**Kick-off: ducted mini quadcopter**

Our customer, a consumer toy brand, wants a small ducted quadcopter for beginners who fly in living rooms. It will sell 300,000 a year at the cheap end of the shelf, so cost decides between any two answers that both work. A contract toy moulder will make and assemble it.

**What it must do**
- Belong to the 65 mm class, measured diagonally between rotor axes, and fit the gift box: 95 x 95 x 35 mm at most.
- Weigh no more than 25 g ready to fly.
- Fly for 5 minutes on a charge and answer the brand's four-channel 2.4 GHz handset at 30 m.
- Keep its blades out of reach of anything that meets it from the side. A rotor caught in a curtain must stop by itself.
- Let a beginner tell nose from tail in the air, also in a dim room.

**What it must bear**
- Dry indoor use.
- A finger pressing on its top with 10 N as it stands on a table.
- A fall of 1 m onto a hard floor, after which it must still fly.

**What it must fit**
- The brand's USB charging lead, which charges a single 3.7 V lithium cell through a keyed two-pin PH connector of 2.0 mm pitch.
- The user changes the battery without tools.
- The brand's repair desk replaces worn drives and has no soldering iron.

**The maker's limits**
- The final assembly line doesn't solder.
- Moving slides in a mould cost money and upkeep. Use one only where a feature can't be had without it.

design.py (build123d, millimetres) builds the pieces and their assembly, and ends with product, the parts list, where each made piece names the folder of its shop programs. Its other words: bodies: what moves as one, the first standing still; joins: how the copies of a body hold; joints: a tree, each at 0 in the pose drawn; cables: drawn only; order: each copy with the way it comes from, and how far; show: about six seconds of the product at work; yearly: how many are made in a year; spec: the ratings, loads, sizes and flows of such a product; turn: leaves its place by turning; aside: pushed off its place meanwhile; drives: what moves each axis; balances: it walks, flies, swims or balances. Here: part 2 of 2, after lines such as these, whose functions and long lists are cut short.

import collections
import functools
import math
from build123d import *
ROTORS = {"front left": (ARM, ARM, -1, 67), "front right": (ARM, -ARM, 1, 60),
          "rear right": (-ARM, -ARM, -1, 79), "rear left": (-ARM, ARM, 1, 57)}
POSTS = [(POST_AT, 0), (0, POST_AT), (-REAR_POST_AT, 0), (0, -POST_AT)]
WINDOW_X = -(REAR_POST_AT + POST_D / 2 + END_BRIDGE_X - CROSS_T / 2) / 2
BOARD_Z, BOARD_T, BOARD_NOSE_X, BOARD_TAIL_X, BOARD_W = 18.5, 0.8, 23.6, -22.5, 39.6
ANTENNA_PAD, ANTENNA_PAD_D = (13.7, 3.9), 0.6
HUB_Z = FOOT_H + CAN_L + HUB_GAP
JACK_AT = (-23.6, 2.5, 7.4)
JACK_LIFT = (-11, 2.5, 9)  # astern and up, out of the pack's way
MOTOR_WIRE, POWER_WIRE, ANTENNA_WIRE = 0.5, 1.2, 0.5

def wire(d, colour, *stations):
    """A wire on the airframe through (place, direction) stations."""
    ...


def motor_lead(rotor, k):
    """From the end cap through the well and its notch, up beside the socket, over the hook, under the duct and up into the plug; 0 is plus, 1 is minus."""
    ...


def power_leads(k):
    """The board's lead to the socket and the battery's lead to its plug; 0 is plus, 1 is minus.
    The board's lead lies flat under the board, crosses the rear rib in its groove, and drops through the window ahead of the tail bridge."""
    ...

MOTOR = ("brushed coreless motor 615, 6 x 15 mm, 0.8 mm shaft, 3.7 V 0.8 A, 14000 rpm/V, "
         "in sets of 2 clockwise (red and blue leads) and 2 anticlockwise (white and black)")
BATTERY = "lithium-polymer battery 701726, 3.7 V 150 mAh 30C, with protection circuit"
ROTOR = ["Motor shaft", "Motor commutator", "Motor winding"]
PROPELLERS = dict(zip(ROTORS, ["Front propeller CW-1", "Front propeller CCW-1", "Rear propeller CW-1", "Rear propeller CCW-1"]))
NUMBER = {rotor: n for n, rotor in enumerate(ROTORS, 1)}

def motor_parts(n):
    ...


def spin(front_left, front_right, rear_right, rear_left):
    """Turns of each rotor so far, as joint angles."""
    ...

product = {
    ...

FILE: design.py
    "pieces": {
        "Frame": {"folder": "frame", "material": "PP", "finish": "black plastic"},
        "Canopy": {"folder": "canopy", "material": "ABS", "finish": "#2c2c30 plastic"},
        "Front propeller CW": {"folder": "propeller_cw", "material": "PA6", "finish": "#a8aaae plastic"},
        "Front propeller CCW": {"folder": "propeller_ccw", "material": "PA6", "finish": "#a8aaae plastic"},
        "Rear propeller CW": {"folder": "propeller_cw", "material": "PA6", "finish": "black plastic"},
        "Rear propeller CCW": {"folder": "propeller_ccw", "material": "PA6", "finish": "black plastic"},
        "Flight board": {"folder": "flight_board", "material": "FR4", "finish": "#17503a plastic"},
        "Battery pad": {"folder": "battery_pad", "material": "foam", "finish": "black rubber"},
        "Board screw": {"bought": "TAPPING 1.4x4"},
        "Motor shell": {"bought": MOTOR, "material": "steel", "finish": "nickel", "grams": 0.6},
        "Motor bearing tube": {"bought": MOTOR, "material": "brass", "finish": "brass", "grams": 0.11},
        "Motor magnet": {"bought": MOTOR, "material": "neodymium", "finish": "dark grey paint", "grams": 0.68},
        "Motor bush": {"bought": MOTOR, "material": "sintered bronze", "finish": "bronze", "grams": 0.012},
        "Motor end cap": {"bought": MOTOR, "material": "PBT-GF30", "finish": "black plastic", "grams": 0.04},
        "Motor brush": {"bought": MOTOR, "material": "silver alloy", "finish": "nickel", "grams": 0.001},
        "Motor shaft": {"bought": MOTOR, "material": "stainless steel 420", "finish": "steel", "grams": 0.07},
        "Motor commutator": {"bought": MOTOR, "material": "silver alloy on PBT", "finish": "nickel", "grams": 0.03},
        "Motor winding": {"bought": MOTOR, "material": "copper", "finish": "copper", "grams": 0.28},
        "Motor header": {"bought": "PicoBlade 1.25 upright socket 53047-0210, 2 pins, keyed, 1 A", "material": "PA6", "finish": "white plastic", "grams": 0.06},
        "Motor plug": {"bought": "PicoBlade 1.25 plug 51021-0200, 2 pins, keyed, 1 A", "material": "PA6", "finish": "white plastic", "grams": 0.04},
        "Battery cell": {"bought": BATTERY, "material": "aluminium laminate", "finish": "aluminium", "grams": 4.3},
        "Battery protection board": {"bought": BATTERY, "material": "FR4", "finish": "green plastic", "grams": 0.15},
        "Battery end wrap": {"bought": BATTERY, "material": "PET", "finish": "#d8b21c plastic", "grams": 0.08},
        "Power socket": {"bought": "PH 2.0 in-line socket, 2 pins, keyed", "material": "PA6", "finish": "white plastic", "grams": 0.15},
        "Battery plug": {"bought": "PH 2.0 plug, 2 pins, keyed", "material": "PA6", "finish": "white plastic", "grams": 0.15},
    },
    "bodies": {"airframe": ["Frame-1"], **{f"{rotor} rotor": [PROPELLERS[rotor], *[f"{part}-{n}" for part in ROTOR]] for rotor, n in NUMBER.items()}},
    "joins": [
        *[[f"Motor shell-{n}", "Frame-1", "press"] for n in NUMBER.values()],  # down on the foot's ledge; a pin pushes it out through the sole
        *[[PROPELLERS[rotor], f"Motor shaft-{n}", "press"] for rotor, n in NUMBER.items()],  # pulls off at about 20 N, the motor's can at 25 N
        ["Canopy-1", "Frame-1", "snap"],  # each tab springs 1.5 mm over its peg, with 11 N and 35 MPa
        ["Battery pad-1", "Flight board-1", "glue"],  # double-sided tape
        *[[part, "Frame-1", "snap"] for part in ("Battery cell-1", "Battery end wrap-1")],  # the tongue gives 0.5 mm; with the pad it holds about 4 N
        *[["Battery end wrap-1", part, "glue"] for part in ("Battery cell-1", "Battery protection board-1")],  # the tape's own adhesive
        *[[f"Motor header-{n}", "Flight board-1", "solder"] for n in NUMBER.values()],
        *[[f"Motor plug-{n}", f"Motor header-{n}", "press"] for n in NUMBER.values()],  # sprung contacts grip the pins
        ["Battery plug-1", "Power socket-1", "press"],  # its sprung contacts grip the pins, and it is pulled out by hand
    ],
    "joints": [{"name": rotor, "type": "hinge", "on": "airframe", "moves": f"{rotor} rotor", "at": [x, y, HUB_Z], "axis": [0, 0, 1]}
               for rotor, (x, y, _, _) in ROTORS.items()],
    # Direct drive, 50,000 rpm unloaded. A rotor lifts its 5.5 g share with about 0.25 mN m, and 10 to 11 g with 0.5 mN m at 0.8 A
    "drives": [{"joint": rotor, "by": [f"Motor shell-{n}", f"Motor shaft-{n}"], "rated": 0.0003, "peak": 0.0005, "speed": 300000, "brake": False}
               for rotor, n in NUMBER.items()],
    "balances": True,
    # Rails: VBAT, 3.7 V from the cell through its protection board, the PH 2.0 plug, J1 and the resettable fuse F1, and back through the shunt R19;
    #        1.5 A in hover, within the plug's 2 A, and 3.2 A at full throttle;
    #        +3V0, 3.0 V 40 mA from regulator U4 for controller U1, motion sensor U2, radio U3 and the two red lamps;
    #        the two blue lamps run from VBAT, which the controller also reads to warn of a low cell.
    # Overload: the controller reads the shunt. It allows more than 2 A for 5 s at a time, then holds the current under 2 A until
    #        its mean square since the burst began is back at 4 A2 (18 s in hover), and stops the motors within 0.1 s
    #        when a jammed rotor takes more than the duties explain (9 W, 8 K in its winding). F1 holds 3 A, and is for a short.
    # Motors: front left Q1 and J2 (red, blue), front right Q2 and J3 (white, black), rear right Q3 and J4 (red, blue),
    #        rear left Q4 and J5 (white, black); 0.8 A each through a keyed 1 A plug, with a freewheel diode and a pull-down on the gate.
    # Lamps: two blue ones shine ahead from the board's nose, one red one astern and one down, all clear of the canopy.
    # Radio: 30 mm wire antenna on J6. There is no switch, brake or encoder: pulling the plug cuts everything.
    "cables": [
        *[motor_lead(rotor, k) for rotor in ROTORS for k in (0, 1)],
        *power_leads(0), *power_leads(1),
        wire(ANTENNA_WIRE, "white", ((*ANTENNA_PAD, BOARD_Z + BOARD_T), (0, 0, 1)), ((11.5, 2.6, 22.6), (-1, -0.3, 0.2)), ((0, 0, 24.5), (-1, 0, 0)),
             ((-13, 0, 24.5), (-1, 0, 0))),
    ],
    "order": [
        {"put": ["Frame-1"]},
        # Each motor's plug goes first, down the bore and out through the inner window; the can may stand turned any way
        *[{"put": motor_parts(n), "from": [0, 0, 1], "travel": 21} for n in NUMBER.values()],
        {"group": "board", "steps": [{"put": ["Flight board-1"]}, {"put": [f"Motor header-{n}" for n in NUMBER.values()], "from": [0, 0, -1], "travel": 6},
                                     {"put": ["Battery pad-1"], "from": [0, 0, -1], "travel": 10}]},
        # The power socket hangs from the board on its lead, and goes ahead of it, on edge, through the window behind the rear post
        {"put": ["Power socket-1"], "turn": {"at": list(JACK_AT), "axis": [0, 1, 0], "angle": 90}, "path": [[WINDOW_X - JACK_AT[0], 0, 0], [0, 0, 25]]},
        {"put": ["@board"], "from": [0, 0, 1], "travel": 15},  # onto its two dowels
        {"put": [f"Board screw-{n}" for n in range(1, len(POSTS) + 1)], "from": [0, 0, 1], "travel": 18},
        {"put": [f"Motor plug-{n}" for n in NUMBER.values()], "from": [0, 0, -1], "travel": 18},  # their leads are slipped into the struts' hooks
        {"put": list(PROPELLERS.values()), "from": [0, 0, 1], "travel": 30},
        {"put": ["Canopy-1"], "from": [0, 0, 1], "travel": 30},
        # The power socket is lifted behind the tail bridge, and the pack slides in under its lead
        {"put": ["Battery cell-1", "Battery protection board-1", "Battery end wrap-1"], "from": [-1, 0, 0], "travel": 55, "aside": {"Power socket-1": list(JACK_LIFT)}},
        {"put": ["Battery plug-1"], "from": [0, -1, 0], "travel": 6},
    ],
    "show": [
        {"light": True, "seconds": 0.5},
        {"move": spin(0.6, 0.6, 0.6, 0.6), "seconds": 1},
        {"move": spin(3.6, 3.6, 3.6, 3.6), "seconds": 1.5, "steady": True},
        {"move": spin(4.8, 4.8, 5.8, 5.8), "seconds": 1, "steady": True},
        {"move": spin(7, 6, 7, 8), "seconds": 1, "steady": True},
        {"move": spin(9.2, 7.2, 9.2, 9.2), "seconds": 1, "steady": True},
    ],
    "spec": {"size": [83, 83, 29], "grams": 22, "volts": 3.7, "watts": 6.5, "run_hours": 0.083,
             "loads": [{"on": "Canopy-1", "newtons": 10, "way": [0, 0, -1]}]},  # a finger's press as it stands
}
